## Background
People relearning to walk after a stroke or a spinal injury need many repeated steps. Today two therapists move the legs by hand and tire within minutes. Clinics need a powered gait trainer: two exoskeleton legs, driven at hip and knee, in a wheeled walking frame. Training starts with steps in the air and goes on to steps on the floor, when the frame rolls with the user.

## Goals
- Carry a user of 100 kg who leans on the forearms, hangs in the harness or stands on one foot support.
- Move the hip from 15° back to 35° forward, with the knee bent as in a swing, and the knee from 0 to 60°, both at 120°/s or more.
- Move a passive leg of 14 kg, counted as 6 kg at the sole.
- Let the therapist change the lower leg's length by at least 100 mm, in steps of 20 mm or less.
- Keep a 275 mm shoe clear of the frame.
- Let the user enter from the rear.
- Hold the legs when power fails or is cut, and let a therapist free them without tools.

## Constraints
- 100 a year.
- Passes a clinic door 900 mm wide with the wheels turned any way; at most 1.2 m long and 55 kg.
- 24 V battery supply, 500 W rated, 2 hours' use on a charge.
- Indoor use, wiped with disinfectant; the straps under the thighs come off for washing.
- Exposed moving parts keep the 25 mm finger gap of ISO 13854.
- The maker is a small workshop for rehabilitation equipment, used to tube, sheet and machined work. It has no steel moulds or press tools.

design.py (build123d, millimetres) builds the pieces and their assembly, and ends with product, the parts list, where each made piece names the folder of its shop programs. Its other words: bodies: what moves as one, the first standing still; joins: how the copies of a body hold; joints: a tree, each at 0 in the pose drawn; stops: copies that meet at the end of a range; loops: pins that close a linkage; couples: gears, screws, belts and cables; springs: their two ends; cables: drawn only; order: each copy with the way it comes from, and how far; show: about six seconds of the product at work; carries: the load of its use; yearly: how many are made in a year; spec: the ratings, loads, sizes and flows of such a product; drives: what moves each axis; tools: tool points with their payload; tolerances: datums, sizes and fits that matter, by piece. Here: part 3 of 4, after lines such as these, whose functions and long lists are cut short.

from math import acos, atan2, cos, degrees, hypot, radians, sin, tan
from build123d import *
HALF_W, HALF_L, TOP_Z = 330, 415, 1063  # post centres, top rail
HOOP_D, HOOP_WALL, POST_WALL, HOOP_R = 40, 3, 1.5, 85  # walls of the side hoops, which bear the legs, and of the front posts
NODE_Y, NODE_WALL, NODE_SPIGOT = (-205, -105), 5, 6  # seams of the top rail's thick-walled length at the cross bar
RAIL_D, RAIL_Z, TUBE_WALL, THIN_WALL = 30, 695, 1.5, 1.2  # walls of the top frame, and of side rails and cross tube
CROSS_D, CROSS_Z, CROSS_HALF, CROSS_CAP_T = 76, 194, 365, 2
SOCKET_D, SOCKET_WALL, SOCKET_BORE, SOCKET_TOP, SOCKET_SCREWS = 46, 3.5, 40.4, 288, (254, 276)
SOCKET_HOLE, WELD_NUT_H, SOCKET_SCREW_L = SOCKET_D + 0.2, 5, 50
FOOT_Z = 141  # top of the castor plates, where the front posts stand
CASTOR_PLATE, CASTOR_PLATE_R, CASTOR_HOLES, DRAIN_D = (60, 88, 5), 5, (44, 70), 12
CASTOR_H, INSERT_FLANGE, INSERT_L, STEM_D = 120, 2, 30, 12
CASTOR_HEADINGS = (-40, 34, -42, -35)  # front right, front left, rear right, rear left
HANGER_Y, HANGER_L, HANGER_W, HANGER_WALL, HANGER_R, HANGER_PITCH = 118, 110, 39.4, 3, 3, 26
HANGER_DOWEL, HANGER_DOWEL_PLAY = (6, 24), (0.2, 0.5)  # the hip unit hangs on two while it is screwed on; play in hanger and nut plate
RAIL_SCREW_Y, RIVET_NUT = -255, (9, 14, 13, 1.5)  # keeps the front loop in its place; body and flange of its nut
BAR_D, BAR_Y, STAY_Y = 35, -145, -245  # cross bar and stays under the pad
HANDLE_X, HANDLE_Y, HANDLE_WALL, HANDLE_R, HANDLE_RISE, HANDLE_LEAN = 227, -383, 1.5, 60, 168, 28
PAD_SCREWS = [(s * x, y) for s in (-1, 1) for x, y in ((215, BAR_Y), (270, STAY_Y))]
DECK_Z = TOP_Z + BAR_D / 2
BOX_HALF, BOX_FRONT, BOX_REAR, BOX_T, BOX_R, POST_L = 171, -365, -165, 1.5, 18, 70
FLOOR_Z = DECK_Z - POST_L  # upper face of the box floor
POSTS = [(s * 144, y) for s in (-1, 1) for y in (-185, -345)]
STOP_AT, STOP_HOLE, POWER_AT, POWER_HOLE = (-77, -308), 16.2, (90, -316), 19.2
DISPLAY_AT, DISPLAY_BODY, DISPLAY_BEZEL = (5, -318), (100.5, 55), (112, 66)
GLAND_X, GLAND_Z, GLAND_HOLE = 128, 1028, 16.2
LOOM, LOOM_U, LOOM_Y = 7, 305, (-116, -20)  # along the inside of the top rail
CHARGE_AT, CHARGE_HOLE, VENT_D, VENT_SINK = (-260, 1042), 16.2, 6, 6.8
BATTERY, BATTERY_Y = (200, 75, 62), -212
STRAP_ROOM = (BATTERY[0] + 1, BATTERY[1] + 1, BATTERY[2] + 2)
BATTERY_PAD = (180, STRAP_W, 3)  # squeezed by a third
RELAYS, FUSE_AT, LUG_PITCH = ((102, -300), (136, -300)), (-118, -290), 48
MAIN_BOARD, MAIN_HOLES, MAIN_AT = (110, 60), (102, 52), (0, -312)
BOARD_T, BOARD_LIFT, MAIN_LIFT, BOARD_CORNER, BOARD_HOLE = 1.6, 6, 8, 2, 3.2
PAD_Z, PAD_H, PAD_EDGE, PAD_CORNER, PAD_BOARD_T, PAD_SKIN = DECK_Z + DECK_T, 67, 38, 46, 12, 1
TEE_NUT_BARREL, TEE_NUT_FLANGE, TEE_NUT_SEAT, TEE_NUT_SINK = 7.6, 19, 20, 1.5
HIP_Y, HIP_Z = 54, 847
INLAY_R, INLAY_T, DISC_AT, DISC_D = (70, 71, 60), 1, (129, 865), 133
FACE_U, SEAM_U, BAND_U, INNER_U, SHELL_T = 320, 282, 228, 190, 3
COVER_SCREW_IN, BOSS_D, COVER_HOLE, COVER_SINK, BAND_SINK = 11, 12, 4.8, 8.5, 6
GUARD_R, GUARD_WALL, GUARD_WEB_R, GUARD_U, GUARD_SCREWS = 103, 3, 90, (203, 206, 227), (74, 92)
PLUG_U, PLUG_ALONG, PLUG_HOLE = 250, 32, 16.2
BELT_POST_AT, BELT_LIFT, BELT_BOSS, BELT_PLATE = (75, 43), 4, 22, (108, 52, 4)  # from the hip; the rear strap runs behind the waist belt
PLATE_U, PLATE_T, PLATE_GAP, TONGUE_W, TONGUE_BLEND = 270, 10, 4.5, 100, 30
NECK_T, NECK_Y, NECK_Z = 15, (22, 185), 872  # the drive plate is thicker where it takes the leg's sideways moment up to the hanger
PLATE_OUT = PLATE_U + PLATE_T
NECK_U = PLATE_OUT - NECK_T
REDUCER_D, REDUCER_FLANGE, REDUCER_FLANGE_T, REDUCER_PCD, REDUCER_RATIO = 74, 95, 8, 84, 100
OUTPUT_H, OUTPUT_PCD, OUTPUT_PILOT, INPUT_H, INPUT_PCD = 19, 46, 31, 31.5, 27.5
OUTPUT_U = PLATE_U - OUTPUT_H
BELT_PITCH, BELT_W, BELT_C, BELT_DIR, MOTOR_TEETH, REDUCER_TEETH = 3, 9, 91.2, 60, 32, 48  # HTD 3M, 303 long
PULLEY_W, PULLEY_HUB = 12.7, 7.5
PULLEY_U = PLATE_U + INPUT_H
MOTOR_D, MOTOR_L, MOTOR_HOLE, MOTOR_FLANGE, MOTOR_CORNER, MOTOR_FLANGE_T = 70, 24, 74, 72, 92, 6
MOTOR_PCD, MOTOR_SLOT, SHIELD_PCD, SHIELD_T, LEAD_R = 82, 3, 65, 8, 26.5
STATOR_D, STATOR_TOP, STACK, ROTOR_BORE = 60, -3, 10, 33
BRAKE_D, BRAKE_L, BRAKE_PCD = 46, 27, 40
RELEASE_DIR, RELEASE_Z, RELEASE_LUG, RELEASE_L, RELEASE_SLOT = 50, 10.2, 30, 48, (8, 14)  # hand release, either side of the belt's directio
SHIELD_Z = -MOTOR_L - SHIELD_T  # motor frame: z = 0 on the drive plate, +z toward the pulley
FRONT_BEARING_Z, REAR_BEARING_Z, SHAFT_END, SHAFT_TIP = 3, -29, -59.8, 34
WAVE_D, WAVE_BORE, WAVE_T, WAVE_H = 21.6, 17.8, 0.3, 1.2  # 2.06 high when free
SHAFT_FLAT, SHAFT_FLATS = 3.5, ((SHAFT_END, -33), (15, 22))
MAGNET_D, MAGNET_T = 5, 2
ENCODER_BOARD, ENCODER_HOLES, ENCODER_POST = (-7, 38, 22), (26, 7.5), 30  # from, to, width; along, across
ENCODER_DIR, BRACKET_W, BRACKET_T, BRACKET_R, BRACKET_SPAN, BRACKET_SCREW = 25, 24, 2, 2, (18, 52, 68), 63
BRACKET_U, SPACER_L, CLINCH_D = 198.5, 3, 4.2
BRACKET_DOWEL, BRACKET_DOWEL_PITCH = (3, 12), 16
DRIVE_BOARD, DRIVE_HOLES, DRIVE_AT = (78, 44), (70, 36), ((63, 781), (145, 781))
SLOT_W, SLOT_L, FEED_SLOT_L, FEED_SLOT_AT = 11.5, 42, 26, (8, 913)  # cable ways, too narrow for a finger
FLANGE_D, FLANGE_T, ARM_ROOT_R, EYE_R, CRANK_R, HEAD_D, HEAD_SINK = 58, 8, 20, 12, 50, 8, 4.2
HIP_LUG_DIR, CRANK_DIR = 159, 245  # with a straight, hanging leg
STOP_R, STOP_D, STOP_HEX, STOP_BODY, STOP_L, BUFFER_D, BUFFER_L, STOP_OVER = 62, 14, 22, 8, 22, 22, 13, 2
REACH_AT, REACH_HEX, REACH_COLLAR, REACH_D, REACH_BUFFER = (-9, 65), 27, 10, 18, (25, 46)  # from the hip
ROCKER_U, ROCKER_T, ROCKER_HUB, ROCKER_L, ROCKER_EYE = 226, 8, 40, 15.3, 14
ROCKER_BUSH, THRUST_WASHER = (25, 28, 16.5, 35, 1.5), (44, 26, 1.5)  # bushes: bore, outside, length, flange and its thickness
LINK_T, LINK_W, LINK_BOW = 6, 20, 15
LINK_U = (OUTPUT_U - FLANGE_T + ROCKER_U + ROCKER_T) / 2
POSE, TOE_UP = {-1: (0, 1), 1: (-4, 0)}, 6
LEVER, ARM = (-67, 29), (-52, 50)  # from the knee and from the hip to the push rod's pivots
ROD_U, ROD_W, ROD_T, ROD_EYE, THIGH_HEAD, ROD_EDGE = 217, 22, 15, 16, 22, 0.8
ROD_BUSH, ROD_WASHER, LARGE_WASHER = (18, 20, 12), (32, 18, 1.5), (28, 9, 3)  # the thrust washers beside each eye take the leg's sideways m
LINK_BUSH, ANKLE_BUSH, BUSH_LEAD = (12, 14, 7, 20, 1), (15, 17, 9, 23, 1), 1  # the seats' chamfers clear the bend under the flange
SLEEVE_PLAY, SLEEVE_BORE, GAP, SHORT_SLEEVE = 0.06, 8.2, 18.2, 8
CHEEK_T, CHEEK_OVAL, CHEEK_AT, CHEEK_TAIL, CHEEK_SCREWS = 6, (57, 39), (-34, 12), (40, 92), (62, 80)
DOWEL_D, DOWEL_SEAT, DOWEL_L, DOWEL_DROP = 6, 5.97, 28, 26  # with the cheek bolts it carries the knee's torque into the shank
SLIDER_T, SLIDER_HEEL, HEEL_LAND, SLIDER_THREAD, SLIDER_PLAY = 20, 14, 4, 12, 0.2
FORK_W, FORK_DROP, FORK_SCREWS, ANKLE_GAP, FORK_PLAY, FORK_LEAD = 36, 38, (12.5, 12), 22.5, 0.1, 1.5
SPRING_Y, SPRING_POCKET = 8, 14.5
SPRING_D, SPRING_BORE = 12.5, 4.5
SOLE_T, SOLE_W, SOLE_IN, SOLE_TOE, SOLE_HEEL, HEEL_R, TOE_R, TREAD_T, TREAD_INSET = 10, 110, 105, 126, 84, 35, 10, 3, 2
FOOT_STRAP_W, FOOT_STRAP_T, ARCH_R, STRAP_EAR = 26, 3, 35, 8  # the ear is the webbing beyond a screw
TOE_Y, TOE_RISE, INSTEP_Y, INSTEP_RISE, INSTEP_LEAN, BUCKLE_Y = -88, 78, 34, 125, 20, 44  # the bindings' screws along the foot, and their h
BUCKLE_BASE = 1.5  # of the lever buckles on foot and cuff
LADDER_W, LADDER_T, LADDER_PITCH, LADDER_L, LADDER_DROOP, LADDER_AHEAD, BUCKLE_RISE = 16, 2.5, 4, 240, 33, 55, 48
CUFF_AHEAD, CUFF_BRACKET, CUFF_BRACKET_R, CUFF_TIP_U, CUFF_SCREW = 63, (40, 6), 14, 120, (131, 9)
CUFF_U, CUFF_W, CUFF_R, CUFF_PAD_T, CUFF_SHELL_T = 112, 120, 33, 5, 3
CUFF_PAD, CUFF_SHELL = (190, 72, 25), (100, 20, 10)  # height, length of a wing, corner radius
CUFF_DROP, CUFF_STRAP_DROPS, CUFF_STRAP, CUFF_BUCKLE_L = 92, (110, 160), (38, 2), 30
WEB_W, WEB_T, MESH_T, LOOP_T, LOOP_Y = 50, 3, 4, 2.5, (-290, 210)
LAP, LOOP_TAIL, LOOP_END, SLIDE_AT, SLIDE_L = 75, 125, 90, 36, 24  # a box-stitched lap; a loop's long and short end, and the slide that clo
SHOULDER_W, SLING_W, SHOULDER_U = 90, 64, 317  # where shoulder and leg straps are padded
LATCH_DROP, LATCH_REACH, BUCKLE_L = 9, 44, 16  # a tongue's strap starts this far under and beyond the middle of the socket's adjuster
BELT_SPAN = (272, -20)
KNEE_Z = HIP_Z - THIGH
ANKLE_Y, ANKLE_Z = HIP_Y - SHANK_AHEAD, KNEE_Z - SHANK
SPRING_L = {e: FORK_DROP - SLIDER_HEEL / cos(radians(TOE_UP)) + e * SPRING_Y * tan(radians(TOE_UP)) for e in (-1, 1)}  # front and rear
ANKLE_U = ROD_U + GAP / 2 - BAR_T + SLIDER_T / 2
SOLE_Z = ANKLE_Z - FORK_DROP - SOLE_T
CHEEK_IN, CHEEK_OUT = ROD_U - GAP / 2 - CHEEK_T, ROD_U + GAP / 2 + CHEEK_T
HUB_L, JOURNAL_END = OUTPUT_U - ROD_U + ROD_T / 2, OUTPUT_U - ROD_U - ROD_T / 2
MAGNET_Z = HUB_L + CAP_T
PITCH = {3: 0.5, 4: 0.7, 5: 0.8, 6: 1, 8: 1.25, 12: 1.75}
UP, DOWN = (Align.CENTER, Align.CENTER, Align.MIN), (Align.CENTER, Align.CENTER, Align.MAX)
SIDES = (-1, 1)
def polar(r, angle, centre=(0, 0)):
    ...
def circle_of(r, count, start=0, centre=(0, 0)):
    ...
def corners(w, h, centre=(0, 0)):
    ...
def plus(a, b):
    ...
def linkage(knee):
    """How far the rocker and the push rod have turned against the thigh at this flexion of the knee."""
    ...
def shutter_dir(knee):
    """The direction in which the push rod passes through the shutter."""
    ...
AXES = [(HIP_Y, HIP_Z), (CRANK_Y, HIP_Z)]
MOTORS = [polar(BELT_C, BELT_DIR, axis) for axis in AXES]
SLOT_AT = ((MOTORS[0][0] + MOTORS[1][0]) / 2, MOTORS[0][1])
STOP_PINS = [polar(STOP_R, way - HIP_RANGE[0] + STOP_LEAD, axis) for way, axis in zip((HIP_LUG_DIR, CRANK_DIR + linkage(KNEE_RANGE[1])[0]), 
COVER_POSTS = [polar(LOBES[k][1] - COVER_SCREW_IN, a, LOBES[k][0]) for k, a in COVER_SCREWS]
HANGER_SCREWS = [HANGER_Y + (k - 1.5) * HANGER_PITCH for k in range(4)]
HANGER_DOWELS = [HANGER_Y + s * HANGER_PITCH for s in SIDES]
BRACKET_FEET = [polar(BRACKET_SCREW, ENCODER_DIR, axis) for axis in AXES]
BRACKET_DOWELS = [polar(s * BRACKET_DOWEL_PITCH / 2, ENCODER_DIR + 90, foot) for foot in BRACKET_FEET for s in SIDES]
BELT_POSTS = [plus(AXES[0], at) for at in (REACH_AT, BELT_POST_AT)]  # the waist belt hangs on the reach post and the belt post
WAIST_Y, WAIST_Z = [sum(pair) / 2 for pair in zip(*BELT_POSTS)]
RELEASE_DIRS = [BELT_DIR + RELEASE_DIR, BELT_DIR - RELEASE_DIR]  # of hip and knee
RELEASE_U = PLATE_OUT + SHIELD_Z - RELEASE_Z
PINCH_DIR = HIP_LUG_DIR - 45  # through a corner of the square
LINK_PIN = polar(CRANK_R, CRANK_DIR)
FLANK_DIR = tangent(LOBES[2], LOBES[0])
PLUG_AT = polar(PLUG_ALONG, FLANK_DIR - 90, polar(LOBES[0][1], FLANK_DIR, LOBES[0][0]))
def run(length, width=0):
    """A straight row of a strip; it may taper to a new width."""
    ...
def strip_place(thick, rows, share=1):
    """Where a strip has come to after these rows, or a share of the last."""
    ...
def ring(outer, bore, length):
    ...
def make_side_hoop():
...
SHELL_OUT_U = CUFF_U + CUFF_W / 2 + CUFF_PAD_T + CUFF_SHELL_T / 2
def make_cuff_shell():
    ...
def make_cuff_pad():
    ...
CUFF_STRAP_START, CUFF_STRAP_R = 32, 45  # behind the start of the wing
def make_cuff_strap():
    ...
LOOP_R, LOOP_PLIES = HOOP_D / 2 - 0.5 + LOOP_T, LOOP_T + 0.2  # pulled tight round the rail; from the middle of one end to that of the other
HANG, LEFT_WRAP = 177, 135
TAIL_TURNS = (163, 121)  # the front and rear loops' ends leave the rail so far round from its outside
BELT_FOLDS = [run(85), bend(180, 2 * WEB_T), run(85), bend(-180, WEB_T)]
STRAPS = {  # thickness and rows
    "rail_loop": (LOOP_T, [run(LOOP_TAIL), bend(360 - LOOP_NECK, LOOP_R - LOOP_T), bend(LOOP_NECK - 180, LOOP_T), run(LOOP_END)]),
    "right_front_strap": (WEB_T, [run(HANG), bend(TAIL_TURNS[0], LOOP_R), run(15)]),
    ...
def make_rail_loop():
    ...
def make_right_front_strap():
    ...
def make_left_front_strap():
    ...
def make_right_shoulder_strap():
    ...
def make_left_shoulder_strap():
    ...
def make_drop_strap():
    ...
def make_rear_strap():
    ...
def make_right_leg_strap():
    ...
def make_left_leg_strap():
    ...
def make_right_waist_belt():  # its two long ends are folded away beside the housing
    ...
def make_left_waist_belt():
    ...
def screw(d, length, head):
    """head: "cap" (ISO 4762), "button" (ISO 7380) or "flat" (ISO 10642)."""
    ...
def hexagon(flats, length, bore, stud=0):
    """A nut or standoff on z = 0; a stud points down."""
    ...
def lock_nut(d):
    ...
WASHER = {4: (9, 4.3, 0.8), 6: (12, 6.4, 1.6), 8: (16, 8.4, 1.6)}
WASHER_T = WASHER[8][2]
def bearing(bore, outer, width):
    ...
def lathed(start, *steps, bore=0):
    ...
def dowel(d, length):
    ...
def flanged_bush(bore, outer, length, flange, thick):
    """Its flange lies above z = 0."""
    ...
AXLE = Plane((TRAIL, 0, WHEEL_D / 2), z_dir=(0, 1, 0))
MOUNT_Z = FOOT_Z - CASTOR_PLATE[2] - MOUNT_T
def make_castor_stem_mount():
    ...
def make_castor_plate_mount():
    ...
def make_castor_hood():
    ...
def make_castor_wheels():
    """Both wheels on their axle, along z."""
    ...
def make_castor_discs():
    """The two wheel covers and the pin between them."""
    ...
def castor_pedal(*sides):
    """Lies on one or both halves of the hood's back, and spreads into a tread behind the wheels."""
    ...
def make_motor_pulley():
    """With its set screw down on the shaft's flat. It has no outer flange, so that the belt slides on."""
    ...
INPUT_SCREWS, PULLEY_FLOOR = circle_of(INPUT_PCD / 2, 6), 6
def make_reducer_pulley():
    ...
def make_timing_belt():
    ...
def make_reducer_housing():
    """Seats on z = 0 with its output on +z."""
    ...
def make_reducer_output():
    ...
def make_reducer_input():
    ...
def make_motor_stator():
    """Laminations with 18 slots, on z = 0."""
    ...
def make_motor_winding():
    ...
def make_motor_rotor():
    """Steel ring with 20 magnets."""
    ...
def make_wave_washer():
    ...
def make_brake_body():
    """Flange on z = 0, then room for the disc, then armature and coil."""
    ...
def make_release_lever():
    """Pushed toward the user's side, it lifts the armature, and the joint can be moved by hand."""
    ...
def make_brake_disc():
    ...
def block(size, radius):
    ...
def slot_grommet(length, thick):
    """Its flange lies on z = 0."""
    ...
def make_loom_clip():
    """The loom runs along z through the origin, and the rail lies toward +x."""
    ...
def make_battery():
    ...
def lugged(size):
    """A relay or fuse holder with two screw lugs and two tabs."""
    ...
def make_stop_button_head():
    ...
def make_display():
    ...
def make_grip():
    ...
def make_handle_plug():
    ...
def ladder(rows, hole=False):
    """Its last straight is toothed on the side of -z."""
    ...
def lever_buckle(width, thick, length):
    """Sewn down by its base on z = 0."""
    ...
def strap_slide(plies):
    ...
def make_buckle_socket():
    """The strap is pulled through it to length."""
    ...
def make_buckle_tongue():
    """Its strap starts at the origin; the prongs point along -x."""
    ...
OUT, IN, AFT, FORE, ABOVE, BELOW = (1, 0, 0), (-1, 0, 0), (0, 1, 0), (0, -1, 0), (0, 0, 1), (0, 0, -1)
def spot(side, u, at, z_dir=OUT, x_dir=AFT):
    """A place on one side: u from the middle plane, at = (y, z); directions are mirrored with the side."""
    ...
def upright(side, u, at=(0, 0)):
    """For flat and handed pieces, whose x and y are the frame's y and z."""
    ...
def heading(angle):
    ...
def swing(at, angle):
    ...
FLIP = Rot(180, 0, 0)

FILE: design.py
HIP, CRANK, KNEE, ANKLE = *AXES, (HIP_Y, KNEE_Z), (ANKLE_Y, ANKLE_Z)
PUSH_TOP, PUSH_LOW, LINK_FORE, LINK_AFT = plus(HIP, ARM), plus(KNEE, LEVER), plus(HIP, LINK_PIN), plus(CRANK, LINK_PIN)

# how each link lies against the straight, hanging leg
THIGH_AT = {s: swing(HIP, -POSE[s][0]) for s in SIDES}
SHANK_AT = {s: THIGH_AT[s] * swing(KNEE, POSE[s][1]) for s in SIDES}
FOOT_AT = {s: SHANK_AT[s] * swing(ANKLE, -TOE_UP) for s in SIDES}
ROCKER_TURN = {s: linkage(POSE[s][1])[0] - POSE[s][0] for s in SIDES}
ROCKER_AT = {s: swing(HIP, ROCKER_TURN[s]) for s in SIDES}
CRANK_AT = {s: swing(CRANK, ROCKER_TURN[s]) for s in SIDES}
PUSH_AT = {s: ROCKER_AT[s] * swing(PUSH_TOP, linkage(POSE[s][1])[1] - POSE[s][0] - ROCKER_TURN[s]) for s in SIDES}
LINK_AT = {s: ROCKER_AT[s] * swing(LINK_FORE, -ROCKER_TURN[s]) for s in SIDES}
SHUTTER_AT = {s: THIGH_AT[s] * swing(HIP, shutter_dir(POSE[s][1])) * upright(s, 0, HIP) for s in SIDES}

# the four drives: right hip, right knee, left hip, left knee
DRIVES = [(s, k) for s in SIDES for k in (0, 1)]
MOTOR_AT = [spot(s, PLATE_OUT, MOTORS[k], OUT, heading(BELT_DIR)) for s, k in DRIVES]
REDUCER_AT = [spot(s, PLATE_U, AXES[k], IN) for s, k in DRIVES]
OUTPUT_AT = [(THIGH_AT, CRANK_AT)[k][s] * spot(s, OUTPUT_U, AXES[k], IN, heading((HIP_LUG_DIR, CRANK_DIR)[k])) for s, k in DRIVES]
INPUT_AT = [spot(s, PULLEY_U, AXES[k]) for s, k in DRIVES]
PHASE_LEADS = [polar(LEAD_R, 180 * k - 30, MOTORS[k]) for k in (0, 1)]  # of each shield's two holes, the one beside the cable slot
BRAKE_AT = [at * Pos(0, 0, SHIELD_Z) * FLIP for at in MOTOR_AT]
MOTOR_ENCODER_AT = [at * Pos(0, 0, SHIELD_Z - ENCODER_POST - BOARD_T) for at in MOTOR_AT]
JOINT_ENCODER_AT = [spot(s, BRACKET_U + SPACER_L, AXES[k], OUT, heading(ENCODER_DIR)) for s, k in DRIVES]
DRIVE_BOARD_AT = [spot(s, PLATE_OUT + BOARD_LIFT, DRIVE_AT[k], OUT, (0, s, 0)) for s, k in DRIVES]
MAIN_BOARD_AT = Pos(*MAIN_AT, FLOOR_Z + MAIN_LIFT)
PLUG_PLACE = [spot(s, PLUG_U, PLUG_AT, heading(FLANK_DIR), OUT) for s in SIDES]
GLAND_AT = [spot(s, GLAND_X, (BOX_REAR, GLAND_Z), AFT, OUT) for s in SIDES]
CHARGE_PLACE = spot(1, BOX_HALF, CHARGE_AT)
HANDLE_AT = [spot(s, HANDLE_X, (BAR_Y - BAR_D / 2, TOP_Z), (-sin(radians(HANDLE_LEAN)), 0, cos(radians(HANDLE_LEAN))), FORE) for s in SIDES]
SOCKET_PINS = [spot(s, HALF_W, (SOCKET_D / 2 - HALF_L, z), AFT, OUT) for s in SIDES for z in SOCKET_SCREWS]
SOCKET_SCREW_OUT = SOCKET_SCREW_L - SOCKET_D / 2 - (HOOP_D / 2 - POST_WALL - 0.15)  # each screw pins the leg, and its tip presses the leg's far wall on the socket
RAIL_NUTS = [spot(s, HALF_W + HOOP_D / 2, (RAIL_SCREW_Y, TOP_Z)) for s in SIDES]
RELEASE_AT = [spot(s, RELEASE_U, polar(RELEASE_LUG, RELEASE_DIRS[k], MOTORS[k]), heading(RELEASE_DIRS[k]), OUT) for s, k in DRIVES]
PINCH_AT = [THIGH_AT[s] * spot(s, ROD_U, plus(HIP, PINCH_SEAT), heading(PINCH_DIR - 90), OUT) for s in SIDES]
CASTOR_SPOTS = [(s * HALF_W, e * HALF_L) for e in SIDES for s in SIDES]
CASTOR_AT = [Pos(*at) * Rot(0, 0, way) for at, way in zip(CASTOR_SPOTS, CASTOR_HEADINGS)]
CUFF_FRONT = ANKLE_Y - CUFF_AHEAD + CUFF_BRACKET[1]  # where the shell meets its bracket
CUFF_BEND_Y = CUFF_FRONT + CUFF_SHELL_T + SHELL_R
SOLE_U, WING_U = ANKLE_U - SOLE_IN, CUFF_W / 2 + CUFF_PAD_T


def on_edge(k, thick, lean=0):
    """The starts of the two straps that stand on edge screw k of the foot plates, with their z toward the foot."""
    edge, y = EDGE_SCREWS[k]
    screws = [FOOT_AT[s] * spot(s, SOLE_U + edge * (SOLE_W + thick) / 2, (ANKLE_Y + y, SOLE_Z + SOLE_T / 2), (-edge, 0, 0), heading(90 + lean)) for s in SIDES]
    return [at * Pos(-STRAP_EAR, 0) for at in screws]


BINDING_AT = [on_edge(0, FOOT_STRAP_T), on_edge(1, LADDER_T), on_edge(2, FOOT_STRAP_T, INSTEP_LEAN), on_edge(3, FOOT_STRAP_T)]
STRAP_BOLTS = [places[i] * Pos(STRAP_EAR, 0, -thick / 2) * FLIP for i in (0, 1) for places, thick in zip(BINDING_AT, (FOOT_STRAP_T, LADDER_T, FOOT_STRAP_T, FOOT_STRAP_T))]
TOE_BUCKLE_AT = [FOOT_AT[s] * spot(s, SOLE_U, (ANKLE_Y + TOE_Y, SOLE_Z + SOLE_T / 2 + TOE_RISE + FOOT_STRAP_T), ABOVE, IN) for s in SIDES]
ANKLE_BUCKLE_AT = [FOOT_AT[s] * spot(s, SOLE_U + SOLE_W / 2 + FOOT_STRAP_T, (ANKLE_Y + BUCKLE_Y, SOLE_Z + SOLE_T / 2 + BUCKLE_RISE), OUT, heading(-LADDER_DROOP)) for s in SIDES]


def on_rail(side, y, turn=0, drop=0):
    """Start of a strap on the outside of a rail's loop: turned on over the rail, or hanging below it."""
    return Pos(side * HALF_W, y, TOP_Z) * Rot(0, 0, 90 - 90 * side) * Rot(0, turn - 90, 0) * Pos(-drop, 0, -LOOP_R - WEB_T / 2)


def along(at, name, rows=None):
    """Where a strap that starts here has come to after so many rows, or at its end."""
    return at * strip_place(STRAPS[name][0], STRAPS[name][1][:rows])


BACK = Rot(0, 0, 180)
TAILS = [on_rail(s, y, -turn) for s in SIDES for y, turn in zip(LOOP_Y, TAIL_TURNS)]
LOOP_AT = [at * Pos(LOOP_TAIL, 0, (WEB_T + LOOP_T) / 2) * BACK for at in TAILS]
FRONT_AT = [on_rail(-1, LOOP_Y[0], drop=HANG), on_rail(1, LOOP_Y[0], LEFT_WRAP)]
DROP_AT, REAR_AT = [[at * Pos(LOOP_TAIL - LAP, 0) for at in TAILS[k::2]] for k in (0, 1)]
SHOULDER_AT = [spot(s, SHOULDER_U, (LOOP_Y[1] + WEB_W / 2, TOP_Z - LOOP_R - MESH_T / 2), ABOVE, FORE) for s in SIDES]
LEG_SOCKET_AT = [along(at, "drop_strap", 1) for at in DROP_AT] + [along(at, "rear_strap", -1) for at in REAR_AT]
SLING_AT = [at * Pos(LATCH_REACH, 0, -LATCH_DROP) for at in LEG_SOCKET_AT]
BELT_MIDDLE = [spot(s, INNER_U - BELT_LIFT - WEB_T / 2, (BELT_SPAN[0], WAIST_Z), OUT, FORE) for s in SIDES]
BELT_AT = [BELT_MIDDLE[0] * strip_place(WEB_T, BELT_FOLDS).inverse(), BELT_MIDDLE[1]]
SOCKETS = {"Right front strap-1": [FRONT_AT[0] * Pos(45, 0) * BACK], "Left front strap-1": [along(FRONT_AT[1], "left_front_strap", 1) * Pos(34, 0)],
           "Left waist belt-1": [BELT_AT[1] * Pos(x, 0) * turn for x, turn in ((25, BACK), (BELT_SPAN[0] - BELT_SPAN[1] - 25, Location()))]}
TONGUES = {"Right shoulder strap-1": [along(SHOULDER_AT[0], "right_shoulder_strap") * BACK], "Left shoulder strap-1": [along(SHOULDER_AT[1], "left_shoulder_strap") * BACK],
           "Right waist belt-1": [BELT_AT[0], along(BELT_AT[0], "right_waist_belt") * BACK]}
STRAP_SLIDE_AT = [FRONT_AT[0] * Pos(HANG - SLIDE_L, 0), along(FRONT_AT[1], "left_front_strap", 1) * Pos(SLIDE_L / 2 + 1, 0)]


def lined(places, spots, z=0, turn=Location()):
    return [at * Pos(*p, z) * turn for at in places for p in spots]


def on_shank(u, spots, z_dir=OUT, x_dir=AFT):
    return [SHANK_AT[s] * spot(s, u, at, z_dir, x_dir) for s in SIDES for at in spots]


def on_foot(u, at, z_dir=OUT):
    return [FOOT_AT[s] * spot(s, u, at, z_dir) for s in SIDES]


ROD_EYES = [link[s] * spot(s, ROD_U, at) for s in SIDES for link, at in ((THIGH_AT, KNEE), (PUSH_AT, PUSH_LOW), (PUSH_AT, PUSH_TOP))]
LINK_BUSHES = [LINK_AT[s] * spot(s, LINK_U + e * LINK_T / 2, at, (e, 0, 0)) for s in SIDES for e, at in zip(SIDES, (LINK_FORE, LINK_AFT))]
LINK_PIVOTS = [at for s in SIDES for at in (ROCKER_AT[s] * spot(s, ROCKER_U + ROCKER_T, LINK_FORE, OUT), CRANK_AT[s] * spot(s, OUTPUT_U - FLANGE_T, LINK_AFT, IN))]
ROD_PIVOTS = [ROCKER_AT[s] * spot(s, ROCKER_U, PUSH_TOP, IN) for s in SIDES]
CHEEK_BOLTS = [(ANKLE_Y, KNEE_Z - z) for z in CHEEK_SCREWS]
CLAMP_BOLTS = [(ANKLE_Y, KNEE_Z - z) for z, _ in BAR_HOLES[2:]]
TREAD_Z = (SOLE_Z + SOLE_T + TREAD_T / 2, SOLE_Z - TREAD_T / 2)  # the lower one grips the floor
SPRING_SEAT = ANKLE_Z - FORK_DROP
BELT_PLATE_U = NECK_U - POST_TIP

if __name__ == "__main__":
    def copies(piece, places):
        return [at * piece for at in places]

    washer = {d: ring(*size) for d, size in WASHER.items()}
    panel_nut = hexagon(19, 4, 16)
    front_bearing, rear_bearing = bearing(10, 26, 8), bearing(8, 22, 7)
    assembly = Compound(children=[
        *copies(make_side_hoop(), [Pos(s * HALF_W, 0) for s in SIDES]),  # Side hoop
        *copies(make_rail_node(), [spot(s, HALF_W, (NODE_Y[0], TOP_Z), AFT, OUT) for s in SIDES]),  # Rail node
        *copies(make_front_post(), [Pos(s * HALF_W, 0) for s in SIDES]),  # Front post
        *copies(make_side_rail(), [spot(s, HALF_W, (0, RAIL_Z), ABOVE) for s in SIDES]),  # Side rail
        *copies(make_castor_insert(), [Pos(*at, CASTOR_H) for at in CASTOR_SPOTS[2:]]),  # Castor insert
        *copies(make_hanger(), [spot(s, PLATE_OUT + HANGER_W, (HANGER_Y, TOP_Z - HANGER_MIDDLE), ABOVE, IN) for s in SIDES]),  # Hanger
        *copies(make_nut_plate(), [spot(s, PLATE_OUT + HANGER_WALL, (HANGER_Y, TOP_Z)) for s in SIDES]),  # Nut plate
        Pos(0, -HALF_L, CROSS_Z) * make_cross_tube(),  # Cross tube-1
        *copies(make_cross_tube_cap(), [spot(s, CROSS_HALF, (-HALF_L, CROSS_Z)) for s in SIDES]),  # Cross tube cap
        *copies(make_leg_socket(), [Pos(*at, FOOT_Z) for at in CASTOR_SPOTS[:2]]),  # Leg socket
        *copies(make_castor_plate(), [Pos(*at, FOOT_Z - CASTOR_PLATE[2]) for at in CASTOR_SPOTS[:2]]),  # Castor plate
        *copies(make_castor_strip(), [Pos(x, y + e * CASTOR_HOLES[1] / 2, FOOT_Z) for x, y in CASTOR_SPOTS[:2] for e in SIDES]),  # Castor strip
        *copies(hexagon(11, WELD_NUT_H, 6), SOCKET_PINS),  # Weld nut
        *copies(screw(6, SOCKET_SCREW_L, "cap"), lined(SOCKET_PINS, [(0, 0)], SOCKET_SCREW_OUT)),  # Socket screw
        *copies(lathed(-RIVET_NUT[1], (RIVET_NUT[0], 0), RIVET_NUT[2:], bore=6), RAIL_NUTS),  # Rivet nut
        *copies(screw(6, 16, "button"), lined(RAIL_NUTS, [(0, 0)], RIVET_NUT[3])),  # Rail screw
        Plane((0, BAR_Y, TOP_Z), x_dir=OUT, z_dir=AFT).location * make_cross_bar(),  # Cross bar-1
        *copies(make_stay(), [spot(s, 0, (STAY_Y, TOP_Z), AFT, OUT) for s in SIDES]),  # Stay
        *copies(make_pad_sleeve(), lined([Pos()], PAD_SCREWS, TOP_Z - BAR_D / 2)),  # Pad sleeve
        *copies(make_handle(), HANDLE_AT),  # Handle
        *copies(make_grip(), lined(HANDLE_AT, [(HANDLE_RUN, 0)], HANDLE_RISE)),  # Grip
        *copies(make_handle_plug(), lined(HANDLE_AT, [(HANDLE_RUN, 0)], HANDLE_RISE)),  # Handle plug

        *copies(make_castor_plate_mount(), [Pos(*at) for at in CASTOR_SPOTS[:2]]),  # Front castor mount
        *copies(make_castor_hood(), CASTOR_AT[:2]),  # Front castor hood
        *copies(make_castor_wheels(), [at * AXLE.location for at in CASTOR_AT[:2]]),  # Front castor wheels
        *copies(make_castor_discs(), [at * AXLE.location for at in CASTOR_AT[:2]]),  # Front castor discs
        *copies(castor_pedal(1), CASTOR_AT[:2]),  # Castor brake pedal
        *copies(castor_pedal(-1), CASTOR_AT[:2]),  # Castor steering pedal
        *copies(screw(6, 14, "button"), lined([Pos(*at) for at in CASTOR_SPOTS[:2]], corners(*CASTOR_HOLES), MOUNT_Z, FLIP)),  # Castor screw
        *copies(make_castor_stem_mount(), [Pos(*at) for at in CASTOR_SPOTS[2:]]),  # Rear castor mount
        *copies(make_castor_hood(), CASTOR_AT[2:]),  # Rear castor hood
        *copies(make_castor_wheels(), [at * AXLE.location for at in CASTOR_AT[2:]]),  # Rear castor wheels
        *copies(make_castor_discs(), [at * AXLE.location for at in CASTOR_AT[2:]]),  # Rear castor discs
        *copies(castor_pedal(*SIDES), CASTOR_AT[2:]),  # Rear castor pedal

        Pos(0, 0, DECK_Z) * make_deck(),  # Deck-1
        *copies(lathed(0, (4, 10)), lined([Pos()], POSTS, PAD_Z, FLIP)),  # Deck stud
        *copies(hexagon(7, POST_L, 4), [Pos(*at, FLOOR_Z) for at in POSTS]),  # Box post
        spot(1, 0, (BOX_FRONT + BOX_T / 2, DECK_Z), FORE, OUT) * make_box_wall(),  # Box wall-1
        spot(1, 0, (BOX_REAR - BOX_T / 2, DECK_Z), FORE, OUT) * make_box_back(),  # Box back-1
        Pos(0, 0, FLOOR_Z - BOX_T / 2) * make_box_floor(),  # Box floor-1
        *copies(screw(4, 10, "button"), lined([Pos()], POSTS + STRAP_SCREWS + LUG_SCREWS, FLOOR_Z - BOX_T, FLIP)),  # Box screw
        *copies(lock_nut(4), lined([Pos()], STRAP_SCREWS, FLOOR_Z + BOX_T) + lined([Pos()], LUG_SCREWS, FLOOR_Z + 2)),  # Box nut
        Pos(0, BATTERY_Y, FLOOR_Z) * make_battery(),  # Battery-1
        Pos(-STRAP_HALF, BATTERY_Y, FLOOR_Z + BOX_T / 2) * make_battery_strap(),  # Battery strap-1
        Pos(0, BATTERY_Y, FLOOR_Z + STRAP_ROOM[2] - BATTERY_PAD[2]) * block(BATTERY_PAD, 2),  # Battery pad-1
        *copies(lugged((30, 30, 26)), [Pos(*at, FLOOR_Z) * Rot(0, 0, 90) for at in RELAYS]),  # Main relay
        Pos(*FUSE_AT, FLOOR_Z) * lugged((32, 16, 18)),  # Fuse holder-1
        MAIN_BOARD_AT * make_controller_board(),  # Controller board-1
        *copies(hexagon(5.5, MAIN_LIFT, 3), lined([MAIN_BOARD_AT], corners(*MAIN_HOLES), -MAIN_LIFT)),  # Controller standoff
        *copies(screw(3, 5, "button"), lined([MAIN_BOARD_AT], corners(*MAIN_HOLES), -MAIN_LIFT - BOX_T, FLIP) + lined([MAIN_BOARD_AT], corners(*MAIN_HOLES), BOARD_T)),  # Controller screw
        Pos(*STOP_AT, PAD_Z) * lathed(-30, (15, -10), (16, 0), (24, 6)),  # Emergency stop button-1
        Pos(*STOP_AT, PAD_Z) * make_stop_button_head(),  # Emergency stop head-1
        Pos(*STOP_AT, DECK_Z) * FLIP * panel_nut,  # Emergency stop nut-1
        Pos(*POWER_AT, PAD_Z) * lathed(-28, (17, -12), (19, 0), (22, 1.2), (16, 1.8)),  # Power button-1
        Pos(*POWER_AT, DECK_Z) * FLIP * hexagon(22, 3, 19),  # Power button nut-1
        Pos(*DISPLAY_AT, PAD_Z) * make_display(),  # Display-1
        *copies(lathed(-9, (16, 0), (21, 5), (18, 19), bore=7), GLAND_AT),  # Cable gland
        *copies(panel_nut, [at * Pos(0, 0, -BOX_T) * FLIP for at in GLAND_AT]),  # Cable gland nut
        CHARGE_PLACE * lathed(-14, (12, -9), (16, 0), (19, 2), (16, 6)),  # Charge socket-1
        CHARGE_PLACE * Pos(0, 0, -BOX_T) * FLIP * panel_nut,  # Charge socket nut-1
        Pos(0, 0, PAD_Z) * make_pad_board(),  # Pad board-1
        Pos(0, 0, PAD_Z) * make_pad_foam(),  # Pad foam-1
        Pos(0, 0, PAD_Z) * make_pad_cover(),  # Pad cover-1
        *copies(lathed(-9, (TEE_NUT_BARREL, 0), (TEE_NUT_FLANGE, 1.2), bore=6), lined([Pos()], PAD_SCREWS, PAD_Z + PAD_BOARD_T - TEE_NUT_SINK)),  # Tee nut
        *copies(screw(6, 45, "button"), lined([Pos()], PAD_SCREWS, TOP_Z - BAR_D / 2, FLIP)),  # Pad screw

        upright(-1, PLATE_OUT) * make_right_drive_plate(),  # Right drive plate-1
        upright(1, PLATE_OUT) * make_left_drive_plate(),  # Left drive plate-1
        *copies(screw(8, 30, "button"), [spot(s, NECK_U, (y, TOP_Z), IN) for s in SIDES for y in HANGER_SCREWS]),  # Hanger screw
        *copies(dowel(*HANGER_DOWEL), [spot(s, NECK_U, (y, TOP_Z)) for s in SIDES for y in HANGER_DOWELS]),  # Hanger dowel
        *copies(make_stop_post(), [spot(s, NECK_U, at, IN) for s in SIDES for at in STOP_PINS]),  # Stop post
        *copies(make_reach_post(), [spot(s, NECK_U, BELT_POSTS[0], IN) for s in SIDES]),  # Reach post
        *copies(make_belt_post(), [spot(s, NECK_U, BELT_POSTS[1], IN) for s in SIDES]),  # Belt post
        *copies(ring(BUFFER_D, STOP_D - 0.5, BUFFER_L), [spot(s, NECK_U - STOP_BODY, at, IN) for s in SIDES for at in STOP_PINS]),  # Stop buffer
        *copies(ring(REACH_BUFFER[0], REACH_D - 0.5, REACH_BUFFER[1]), [spot(s, NECK_U - REACH_COLLAR, BELT_POSTS[0], IN) for s in SIDES]),  # Reach buffer
        *copies(slot_grommet(SLOT_L, NECK_T), [spot(s, PLATE_OUT, SLOT_AT) for s in SIDES]),  # Motor lead grommet
        *copies(slot_grommet(FEED_SLOT_L, PLATE_T), [spot(s, PLATE_OUT, FEED_SLOT_AT) for s in SIDES]),  # Feed grommet
        *copies(make_loom_clip(), [spot(s, LOOM_U, (sum(LOOM_Y) / 2, TOP_Z), AFT, OUT) for s in SIDES]),  # Loom clip
        upright(-1, 0) * make_right_outer_cover(),  # Right outer cover-1
        upright(1, 0) * make_left_outer_cover(),  # Left outer cover-1
        *copies(make_cover_inlay(), [upright(s, FACE_U - INLAY_T / 2) for s in SIDES]),  # Cover inlay
        upright(-1, 0) * make_right_housing_band(),  # Right housing band-1
        upright(1, 0) * make_left_housing_band(),  # Left housing band-1
        upright(-1, 0) * make_right_inner_cover(),  # Right inner cover-1
        upright(1, 0) * make_left_inner_cover(),  # Left inner cover-1
        *copies(lathed(-8, (5, 0), bore=4), [spot(s, PLATE_OUT, at, IN) for s in SIDES for at in COVER_POSTS]),  # Cover insert
        *copies(screw(4, 55, "cap"), [spot(s, BAND_U + BAND_SINK, COVER_POSTS[0], IN) for s in SIDES]),  # Band screw
        *copies(screw(4, 65, "cap"), [spot(s, BAND_U - 4, at, IN) for s in SIDES for at in COVER_POSTS[1:]]),  # Cover screw
        *copies(lathed(-13, (12, -9), (16, 0), (19, 2), (15, 8)), PLUG_PLACE),  # Hip socket
        *copies(panel_nut, [at * Pos(0, 0, -SHELL_T) * FLIP for at in PLUG_PLACE]),  # Hip socket nut
        *copies(lathed(2, (21, 14), (18, 30), (13, 40), bore=7) - Pos(0, 0, 2) * Cylinder(7.5, 6, align=UP), PLUG_PLACE),  # Hip plug

        *copies(make_reducer_housing(), REDUCER_AT),  # Reducer housing
        *copies(make_reducer_output(), [at * Pos(0, 0, -OUTPUT_H) for at in OUTPUT_AT]),  # Reducer output
        *copies(make_reducer_input(), REDUCER_AT),  # Reducer input
        *copies(screw(3, 16, "cap"), lined(REDUCER_AT, circle_of(REDUCER_PCD / 2, 12), REDUCER_FLANGE_T)),  # Reducer screw
        *copies(make_reducer_pulley(), INPUT_AT),  # Reducer pulley
        *copies(screw(3, 10, "cap"), lined(INPUT_AT, INPUT_SCREWS, PULLEY_FLOOR)),  # Pulley screw, thread lock
        *copies(make_timing_belt(), [spot(s, PULLEY_U + PULLEY_W / 2, AXES[k], OUT, heading(BELT_DIR)) for s, k in DRIVES]),  # Timing belt
        *copies(make_motor_pulley(), lined(MOTOR_AT, [(0, 0)], PULLEY_U - PLATE_OUT)),  # Motor pulley
        *copies(lathed(-6, (4, 0)), lined(MOTOR_AT, [(SHAFT_FLAT + 6, 0)], PULLEY_U - PLATE_OUT - PULLEY_HUB / 2, Rot(0, 90, 0))),  # Pulley set screw, thread lock
        *copies(make_motor_housing(), MOTOR_AT),  # Motor housing
        *copies(screw(4, 14, "button") + ring(9.4, 4, 0.8), lined(MOTOR_AT, circle_of(MOTOR_PCD / 2, 4, 45), MOTOR_FLANGE_T)),  # Motor screw
        *copies(make_motor_stator(), lined(MOTOR_AT, [(0, 0)], STATOR_TOP - STACK)),  # Motor stator
        *copies(make_motor_winding(), [at * Pos(0, 0, z) for at in MOTOR_AT for z in (STATOR_TOP, STATOR_TOP - STACK - 4.5)]),  # Motor winding
        *copies(make_motor_rotor(), lined(MOTOR_AT, [(0, 0)], STATOR_TOP - STACK)),  # Motor rotor
        *copies(make_motor_shaft(), MOTOR_AT),  # Motor shaft
        *copies(front_bearing[0], lined(MOTOR_AT, [(0, 0)], FRONT_BEARING_Z)),  # Front bearing inner
        *copies(front_bearing[1], lined(MOTOR_AT, [(0, 0)], FRONT_BEARING_Z)),  # Front bearing outer
        *copies(rear_bearing[0], lined(MOTOR_AT, [(0, 0)], REAR_BEARING_Z)),  # Rear bearing inner
        *copies(rear_bearing[1], lined(MOTOR_AT, [(0, 0)], REAR_BEARING_Z)),  # Rear bearing outer
        *copies(make_wave_washer(), lined(MOTOR_AT, [(0, 0)], REAR_BEARING_Z - WAVE_H)),  # Wave washer
        *copies(make_end_shield(), MOTOR_AT),  # End shield
        *copies(ring(5.15, 4, SHIELD_T + 2), [spot(s, PLATE_OUT + SHIELD_Z, PHASE_LEADS[k]) for s, k in DRIVES]),  # Lead grommet
        *copies(screw(3, 14, "button"), lined(BRAKE_AT, SHIELD_SCREWS)),  # Shield screw
        *copies(make_brake_body(), BRAKE_AT),  # Brake
        *copies(make_brake_disc(), BRAKE_AT),  # Brake disc
        *copies(screw(3, 35, "cap"), lined(BRAKE_AT, BRAKE_SCREWS, BRAKE_L)),  # Brake screw
        *copies(make_release_lever(), RELEASE_AT),  # Release lever
        *copies(hexagon(5.5, ENCODER_POST, 3, 6), lined(BRAKE_AT, ENCODER_SCREWS)),  # Encoder standoff
        *copies(make_encoder_board(), MOTOR_ENCODER_AT + JOINT_ENCODER_AT),  # Encoder board
        *copies(screw(3, 6, "button"), lined(MOTOR_ENCODER_AT, ENCODER_SCREWS, 0, FLIP) + lined(JOINT_ENCODER_AT, ENCODER_SCREWS, BOARD_T)),  # Encoder screw
        *copies(lathed(0, (MAGNET_D, MAGNET_T)), lined(MOTOR_AT, [(0, 0)], SHAFT_END) + lined(OUTPUT_AT, [(0, 0)], MAGNET_Z - MAGNET_T)),  # Encoder magnet
        *copies(make_encoder_bracket(), [spot(s, PLATE_U - BRACKET_T / 2, polar(BRACKET_SPAN[2], ENCODER_DIR, AXES[k]), IN, heading(ENCODER_DIR + 180)) for s, k in DRIVES]),  # Encoder bracket
        *copies(screw(3, 8, "button"), [spot(s, PLATE_U - BRACKET_T, at, IN) for s in SIDES for at in BRACKET_FEET]),  # Bracket screw
        *copies(dowel(*BRACKET_DOWEL), [spot(s, PLATE_OUT, at, IN) for s in SIDES for at in BRACKET_DOWELS]),  # Bracket dowel
        *copies(ring(CLINCH_D, 3, BRACKET_T + SPACER_L), lined(JOINT_ENCODER_AT, ENCODER_SCREWS, -BRACKET_T - SPACER_L)),  # Bracket standoff
        *copies(make_servo_drive_board(), DRIVE_BOARD_AT),  # Servo drive board
        *copies(hexagon(5.5, BOARD_LIFT, 3, 6), lined(DRIVE_BOARD_AT, corners(*DRIVE_HOLES), -BOARD_LIFT)),  # Drive standoff
        *copies(screw(3, 6, "button"), lined(DRIVE_BOARD_AT, corners(*DRIVE_HOLES), BOARD_T)),  # Drive board screw

        *copies(make_hip_hub(), OUTPUT_AT[::2]),  # Hip hub
        *copies(make_knee_crank(), OUTPUT_AT[1::2]),  # Knee crank
        *copies(screw(4, 10, "cap"), lined(OUTPUT_AT, OUTPUT_SCREWS, FLANGE_T - HEAD_SINK)),  # Output screw, thread lock
        *copies(make_magnet_post(), OUTPUT_AT[1::2]),  # Magnet post
        *copies(ring(*THRUST_WASHER), [spot(s, ROCKER_U + ROCKER_L, HIP) for s in SIDES]),  # Thrust washer
        *copies(flanged_bush(*ROCKER_BUSH), [spot(s, ROCKER_U, HIP, IN) for s in SIDES]),  # Rocker bush
        *copies(make_hub_cap(), lined(OUTPUT_AT[::2], [(0, 0)], HUB_L)),  # Hub cap
        *copies(screw(4, 12, "flat"), lined(OUTPUT_AT[::2], CAP_HOLES, MAGNET_Z)),  # Cap screw, thread lock
        ROCKER_AT[-1] * upright(-1, ROCKER_U, HIP) * make_right_rocker(),  # Right rocker-1
        ROCKER_AT[1] * upright(1, ROCKER_U, HIP) * make_left_rocker(),  # Left rocker-1
        *copies(make_knee_link(), [LINK_AT[s] * upright(s, LINK_U, LINK_FORE) for s in SIDES]),  # Knee link
        *copies(make_link_sleeve(), LINK_PIVOTS),  # Link sleeve
        *copies(screw(8, 16, "button") + ring(17.8, 8, 1.1), lined(LINK_PIVOTS, [(0, 0)], SHORT_SLEEVE)),  # Link screw, thread lock

        *copies(make_thigh_rod(), [THIGH_AT[s] * upright(s, ROD_U, HIP) for s in SIDES]),  # Thigh rod
        THIGH_AT[-1] * upright(-1, 0, HIP) * make_right_slot_guard(),  # Right slot guard-1
        THIGH_AT[1] * upright(1, 0, HIP) * make_left_slot_guard(),  # Left slot guard-1
        *copies(screw(3, 14, "button"), [THIGH_AT[s] * spot(s, GUARD_U[0], plus(HIP, at), IN) for s in SIDES for at in GUARD_HOLES]),  # Guard screw
        SHUTTER_AT[-1] * make_right_shutter(),  # Right shutter-1
        SHUTTER_AT[1] * make_left_shutter(),  # Left shutter-1
        *copies(make_push_rod(), [PUSH_AT[s] * upright(s, ROD_U, PUSH_TOP) for s in SIDES]),  # Push rod
        *copies(screw(6, 25, "cap"), PINCH_AT),  # Pinch screw, thread lock
        *copies(flanged_bush(*LINK_BUSH), LINK_BUSHES),  # Link bush
        *copies(ring(ROD_BUSH[1], ROD_BUSH[0], ROD_BUSH[2]), lined(ROD_EYES, [(0, 0)], -ROD_BUSH[2] / 2)),  # Pivot bush
        *copies(ring(*ROD_WASHER), [at * turn * Pos(0, 0, ROD_T / 2) for at in ROD_EYES for turn in (FLIP, Location())]),  # Pivot thrust washer
        *copies(make_pivot_sleeve(), on_shank(ROD_U - GAP / 2, [KNEE, PUSH_LOW]) + ROD_PIVOTS),  # Pivot sleeve
        *copies(washer[8], on_shank(CHEEK_OUT, [KNEE, PUSH_LOW]) + on_foot(ANKLE_U + FORK_T / 2, ANKLE)),  # Pivot washer
        *copies(ring(*LARGE_WASHER), lined(ROD_PIVOTS, [(0, 0)], GAP)),  # Push rod washer
        *copies(screw(8, 30, "button"), lined(ROD_PIVOTS, [(0, 0)], GAP + LARGE_WASHER[2])),  # Push rod screw, thread lock
        *copies(make_knee_cheek(), [SHANK_AT[s] * upright(s, ROD_U + e * (GAP + CHEEK_T) / 2, KNEE) for s in SIDES for e in SIDES]),  # Knee cheek
        *copies(screw(8, 45, "button"), on_shank(CHEEK_IN, [KNEE, PUSH_LOW], IN)),  # Knee bolt
        *copies(lock_nut(8), on_shank(CHEEK_OUT + WASHER_T, [KNEE, PUSH_LOW])),  # Knee nut
        *copies(make_shank_bar(), on_shank(ROD_U, [(ANKLE_Y, KNEE_Z)], IN, BELOW)),  # Shank bar
        *copies(dowel(DOWEL_D, DOWEL_L), on_shank(ROD_U - DOWEL_L / 2, [(ANKLE_Y, KNEE_Z - DOWEL_DROP)])),  # Knee dowel
        *copies(screw(6, 45, "button"), on_shank(CHEEK_OUT, CHEEK_BOLTS)),  # Cheek bolt
        *copies(lock_nut(6), on_shank(CHEEK_IN - CUFF_BRACKET[1], CHEEK_BOLTS, IN)),  # Cheek nut
        *copies(make_shank_slider(), on_shank(ANKLE_U, [ANKLE], OUT, ABOVE)),  # Shank slider
        *copies(washer[6], on_shank(ROD_U + GAP / 2, CLAMP_BOLTS)),  # Slider washer
        *copies(screw(6, 16, "cap"), on_shank(ROD_U + GAP / 2 + WASHER_T, CLAMP_BOLTS)),  # Slider screw
        *copies(flanged_bush(*ANKLE_BUSH), [SHANK_AT[s] * spot(s, ANKLE_U + e * SLIDER_T / 2, ANKLE, (e, 0, 0)) for s in SIDES for e in SIDES]),  # Ankle bush
        *copies(make_ankle_sleeve(), on_foot(ANKLE_U - ANKLE_GAP / 2, ANKLE)),  # Ankle sleeve
        *copies(make_ankle_fork(), [FOOT_AT[s] * upright(s, ANKLE_U, ANKLE) for s in SIDES]),  # Ankle fork
        *copies(screw(8, 50, "button"), on_foot(ANKLE_U + FORK_T / 2 + WASHER_T, ANKLE)),  # Ankle bolt
        *copies(lock_nut(8), on_foot(ANKLE_U - FORK_T / 2, ANKLE, IN)),  # Ankle nut
        *copies(ring(SPRING_D, SPRING_BORE, SPRING_L[-1]), on_foot(ANKLE_U, (ANKLE_Y - SPRING_Y, SPRING_SEAT), ABOVE)),  # Ankle spring
        *copies(ring(SPRING_D, SPRING_BORE, SPRING_L[1]), on_foot(ANKLE_U, (ANKLE_Y + SPRING_Y, SPRING_SEAT), ABOVE)),  # Toe lift spring
        *copies(make_foot_plate(), [FOOT_AT[s] * spot(s, ANKLE_U, (ANKLE_Y, SOLE_Z + SOLE_T / 2), (0, 0, s), OUT) for s in SIDES]),  # Foot plate
        *copies(make_foot_tread(), [FOOT_AT[s] * spot(s, ANKLE_U, (ANKLE_Y, z), (0, 0, s), OUT) for s in SIDES for z in TREAD_Z]),  # Foot tread
        *copies(screw(5, 18, "button"), [FOOT_AT[s] * spot(s, ANKLE_U + x, (ANKLE_Y + y, SOLE_Z), BELOW) for s in SIDES for x, y in SOLE_SCREWS]),  # Foot screw, thread lock
        *copies(make_toe_strap(), BINDING_AT[0]),  # Toe strap
        *copies(ladder(TOE_LADDER, hole=True), BINDING_AT[1]),  # Toe ladder
        *copies(make_ankle_strap(), BINDING_AT[2]),  # Ankle strap
        *copies(make_buckle_strap(), BINDING_AT[3]),  # Buckle strap
        *copies(ladder([run(LADDER_L)]), lined(ANKLE_BUCKLE_AT, [(-LADDER_AHEAD, 0)], BUCKLE_BASE + LADDER_T / 2, FLIP)),  # Ladder strap
        *copies(lever_buckle(LADDER_W, LADDER_T, 24), TOE_BUCKLE_AT + ANKLE_BUCKLE_AT),  # Foot buckle
        *copies(washer[4], STRAP_BOLTS),  # Strap washer
        *copies(screw(4, 12, "button"), lined(STRAP_BOLTS, [(0, 0)], WASHER[4][2])),  # Strap screw
        *copies(make_cuff_bracket(), on_shank(CHEEK_IN - CUFF_BRACKET[1] / 2, [(ANKLE_Y + CUFF_BRACKET_REAR, KNEE_Z - CUFF_BRACKET_DROP)], IN, FORE)),  # Cuff bracket
        *copies(make_cuff_shell(), on_shank(SHELL_OUT_U, [(CUFF_BEND_Y + CUFF_SHELL[1], KNEE_Z - CUFF_BRACKET_DROP)], IN, FORE)),  # Cuff shell
        *copies(screw(4, 8, "flat"), on_shank(CUFF_SCREW[0], [(CUFF_FRONT + CUFF_SHELL_T, KNEE_Z - CUFF_BRACKET_DROP + e * CUFF_SCREW[1]) for e in SIDES], AFT, OUT)),  # Cuff screw
        *copies(make_cuff_pad(), on_shank(CUFF_U + (CUFF_W + CUFF_PAD_T) / 2, [(CUFF_BEND_Y + CUFF_PAD[1], KNEE_Z - CUFF_DROP)], IN, FORE)),  # Cuff pad
        *copies(make_cuff_strap(), on_shank(CUFF_U - WING_U - CUFF_STRAP[1] / 2, [(CUFF_BEND_Y + CUFF_STRAP_START, KNEE_Z - z) for z in CUFF_STRAP_DROPS])),  # Cuff strap
        *copies(lever_buckle(*CUFF_STRAP, CUFF_BUCKLE_L), on_shank(CUFF_U + WING_U, [(CUFF_BEND_Y + CUFF_PAD[1] - 2 - CUFF_BUCKLE_L / 2, KNEE_Z - z) for z in CUFF_STRAP_DROPS])),  # Cuff buckle

        *copies(make_rail_loop(), LOOP_AT),  # Rail loop
        *copies(strap_slide(LOOP_T + LOOP_PLIES), lined(TAILS, [(SLIDE_AT, 0)], (WEB_T + LOOP_T + LOOP_PLIES) / 2)),  # Loop slide
        *copies(strap_slide(WEB_T), STRAP_SLIDE_AT),  # Strap slide
        FRONT_AT[0] * make_right_front_strap(),  # Right front strap-1
        FRONT_AT[1] * make_left_front_strap(),  # Left front strap-1
        SHOULDER_AT[0] * make_right_shoulder_strap(),  # Right shoulder strap-1
        SHOULDER_AT[1] * make_left_shoulder_strap(),  # Left shoulder strap-1
        *copies(make_drop_strap(), DROP_AT),  # Drop strap
        *copies(make_rear_strap(), REAR_AT),  # Rear strap
        SLING_AT[0] * make_right_leg_strap(),  # Right leg strap-1
        SLING_AT[1] * make_left_leg_strap(),  # Left leg strap-1
        BELT_AT[0] * make_right_waist_belt(),  # Right waist belt-1
        BELT_AT[1] * make_left_waist_belt(),  # Left waist belt-1
        *copies(make_belt_plate(), [spot(s, BELT_PLATE_U, (WAIST_Y, WAIST_Z), IN) for s in SIDES]),  # Belt plate
        *copies(screw(5, 16, "flat"), [spot(s, BELT_PLATE_U - BELT_PLATE[2], at, IN) for s in SIDES for at in BELT_POSTS]),  # Belt screw, thread lock
        *copies(make_buckle_socket(), LEG_SOCKET_AT),  # Leg buckle socket
        *copies(make_buckle_tongue(), SLING_AT),  # Leg buckle tongue
        *copies(make_buckle_socket(), [at for places in SOCKETS.values() for at in places]),  # Harness buckle
        *copies(make_buckle_tongue(), [at for places in TONGUES.values() for at in places]),  # Harness tongue
    ])


# ================================================================ the product
HANDS = ("right", "left")
AXIS_NAMES = [f"{hand} {joint}" for hand in HANDS for joint in ("hip", "knee")]
CASTORS = [f"{end} {hand}" for end in ("front", "rear") for hand in HANDS]
WHITE, BLACK, ALLOY, STEEL, WEBBING = "white paint", "#1d1d1f anodised aluminium", "aluminium 6061-T6", "mild steel S235", "black fabric"
MADE = {  # name: material, finish
    **dict.fromkeys(["Side hoop", "Rail node", "Front post", "Side rail", "Castor insert", "Hanger", "Cross tube", "Cross tube cap", "Leg socket", "Castor plate",
                     "Castor strip", "Cross bar", "Stay", "Pad sleeve", "Handle", "Nut plate"], (STEEL, WHITE)),
    **dict.fromkeys(["Deck", "Box wall", "Box back", "Box floor"], ("aluminium 5052-H32", WHITE)),
    **dict.fromkeys(["Battery strap", "Encoder bracket"], ("aluminium 5052-H32", "aluminium")),
    "Pad board": ("plywood", "plywood"), "Pad foam": ("foam", "grey foam"), "Pad cover": ("leather", "#2b2b2d leather"),
    **dict.fromkeys(["Right outer cover", "Left outer cover"], ("PA12", WHITE)),
    **dict.fromkeys(["Right housing band", "Left housing band", "Right inner cover", "Left inner cover", "Right slot guard", "Left slot guard"], ("PA12", "black paint")),
    **dict.fromkeys(["Right shutter", "Left shutter"], ("PA12", "black plastic")),
    "Cover inlay": ("acrylic", "black plastic"),
    **dict.fromkeys(["Right drive plate", "Left drive plate", "Belt plate", "Motor housing", "Knee cheek", "Ankle fork"], (ALLOY, BLACK)),
    **dict.fromkeys(["Thigh rod", "Push rod"], ("aluminium 7075-T6", "#3c3c3e anodised aluminium")),
    **dict.fromkeys(["End shield", "Hub cap", "Magnet post"], (ALLOY, "aluminium")),
    **dict.fromkeys(["Shank bar", "Shank slider", "Foot plate"], ("aluminium 7075-T6", BLACK)),
    **dict.fromkeys(["Motor shaft", "Pivot sleeve", "Ankle sleeve"], ("stainless steel 303", "stainless steel")),
    "Link sleeve": ("alloy steel 42CrMo4", "blackened steel"),
    **dict.fromkeys(["Knee crank", "Right rocker", "Left rocker"], ("steel C45", "blackened steel")),
    **dict.fromkeys(["Hip hub", *PLATE_POSTS], ("alloy steel 42CrMo4", "blackened steel")),
    "Knee link": ("structural steel S355", "blackened steel"),
    **dict.fromkeys(["Controller board", "Servo drive board", "Encoder board"], ("FR4", "green")),
    "Foot tread": ("rubber", "black rubber"),
    "Cuff bracket": ("structural steel S355", "nickel"), "Cuff shell": ("aluminium 5052-H32", BLACK),
    **dict.fromkeys(["Cuff pad", "Cuff strap", *[name.capitalize().replace("_", " ") for name in (*BINDINGS, *STRAPS)]], ("fabric", WEBBING)),
}

STANDARD = {
    "Belt screw, thread lock": "ISO10642 M5x16", "Band screw": "ISO4762 M4x55",
    "Rail screw": "ISO7380 M6x16", "Castor screw": "ISO7380 M6x14", "Box screw": "ISO7380 M4x10", "Box nut": "ISO10511 M4",
    "Controller screw": "ISO7380 M3x5", "Pad screw": "ISO7380 M6x45", "Hanger screw": "ISO7380 M8x30", "Cover insert": "INSERT M4x8",
    "Knee dowel": "ISO2338 6x28", "Hanger dowel": "ISO2338 6x24", "Bracket dowel": "ISO2338 3x12",
    "Cover screw": "ISO4762 M4x65", "Reducer screw": "ISO4762 M3x16", "Pulley screw, thread lock": "ISO4762 M3x10", "Pulley set screw, thread lock": "ISO4026 M4x6",
    "Front bearing inner": "BEARING 6000", "Front bearing outer": "BEARING 6000", "Rear bearing inner": "BEARING 608", "Rear bearing outer": "BEARING 608",
    "Shield screw": "ISO7380 M3x14", "Brake screw": "ISO4762 M3x35", "Pinch screw, thread lock": "ISO4762 M6x25",
    "Encoder screw": "ISO7380 M3x6", "Bracket screw": "ISO7380 M3x8", "Drive board screw": "ISO7380 M3x6", "Output screw, thread lock": "ISO4762 M4x10",
    "Cap screw, thread lock": "ISO10642 M4x12", "Pivot washer": "ISO7089 M8", "Push rod screw, thread lock": "ISO7380 M8x30",
    "Knee bolt": "ISO7380 M8x45", "Knee nut": "ISO7040 M8", "Cheek bolt": "ISO7380 M6x45", "Cheek nut": "ISO7040 M6", "Slider washer": "ISO7089 M6",
    "Slider screw": "ISO4762 M6x16", "Ankle bolt": "ISO7380 M8x50", "Ankle nut": "ISO7040 M8", "Foot screw, thread lock": "ISO7380 M5x18", "Strap washer": "ISO7089 M4",
    "Strap screw": "ISO7380 M4x12", "Guard screw": "ISO7380 M3x14", "Deck stud": "STUD M4x10", "Bracket standoff": "STANDOFF M3x5", "Cuff screw": "ISO10642 M4x8",
}


def thread(male, d, start, end, at=(0, 0), pitch=None):
    return {"male": male, "d": d, "pitch": pitch or PITCH[d], "from": [*at, start], "to": [*at, end]}


def unit(name, **parts):
    """The parts of one bought unit: material, finish, grams and threads of each."""
    return {part.replace("_", " "): {"bought": name, "material": material, "finish": finish, "grams": grams, **({"threads": threads} if threads else {})}
            for part, (material, finish, grams, *threads) in parts.items()}


CREAM, GREY, TREAD, DARK, BRASS = "#c4c5b4 plastic", "#55555a plastic", "#4a4a4c rubber", "black plastic", ("brass", "nickel")
BOUGHT = {
    **unit("medical twin-wheel castor 100, plate 58 x 84, total and direction lock, 100 kg",
           Front_castor_mount=("zinc steel", GREY, 260), Front_castor_hood=("PA6", CREAM, 170), Front_castor_wheels=("PA6 with TPU tread", TREAD, 220),
           Front_castor_discs=("PA6", CREAM, 30), Castor_brake_pedal=("PA6", "#e2452f plastic", 14), Castor_steering_pedal=("PA6", "#1f9a4d plastic", 14)),
    **unit("medical twin-wheel castor 100, M12 x 25, brake, 100 kg",
           Rear_castor_mount=("zinc steel", GREY, 170, thread(True, STEM_D, CASTOR_H, CASTOR_H + 25)), Rear_castor_hood=("PA6", CREAM, 170),
           Rear_castor_wheels=("PA6 with TPU tread", TREAD, 220), Rear_castor_discs=("PA6", CREAM, 30), Rear_castor_pedal=("PA6", GREY, 28)),
    **unit("socket head cap screw DIN 912 M6 x 50, fully threaded, 8.8", Socket_screw=("steel", "zinc steel", 11, thread(True, 6, -SOCKET_SCREW_L, 0))),
    **unit("extra large washer ISO 7094 M8, 9 x 28 x 3", Push_rod_washer=("steel", "zinc steel", 13)),
    **unit("hexagon weld nut DIN 929 M6", Weld_nut=("steel", WHITE, 3, thread(False, 6, 0, WELD_NUT_H))),
    **unit("blind rivet nut M6, flat head, 9 x 14", Rivet_nut=("steel", "zinc steel", 4, thread(False, 6, -RIVET_NUT[1], -6))),
    **unit("foam handle grip 34 x 44 x 106", Grip=("foam", "black foam", 15)),
    **unit("tube end plug, ribbed, for round tube 35 x 1-2.5", Handle_plug=("LDPE", "white plastic", 6)),
    **unit("hexagon standoff M4 x 70", Box_post=("aluminium", "aluminium", 6, thread(False, 4, 0, 12), thread(False, 4, POST_L - 12, POST_L))),
    **unit("hexagon standoff M3 x 8", Controller_standoff=(*BRASS, 1.3, thread(False, 3, 0, MAIN_LIFT))),
    **unit("hexagon standoff M3 x 6, male and female", Drive_standoff=(*BRASS, 1.3, thread(False, 3, 1, BOARD_LIFT), thread(True, 3, -6, 0))),
    **unit("hexagon standoff M3 x 30, male and female", Encoder_standoff=(*BRASS, 5, thread(False, 3, ENCODER_POST - 10, ENCODER_POST), thread(True, 3, -6, 0))),
    **unit("lithium-ion battery pack 25.2 V 10 Ah, 50 A, with protection board and thermistor", Battery=("lithium-ion cells", "#2456a8 plastic", 1650)),
    **unit("self-adhesive foam tape 30 x 3, 180 long", Battery_pad=("foam", "black foam", 2)),
    **unit("power relay, 24 V coil, 70 A, with mounting lugs", Main_relay=("PA6", DARK, 45)),
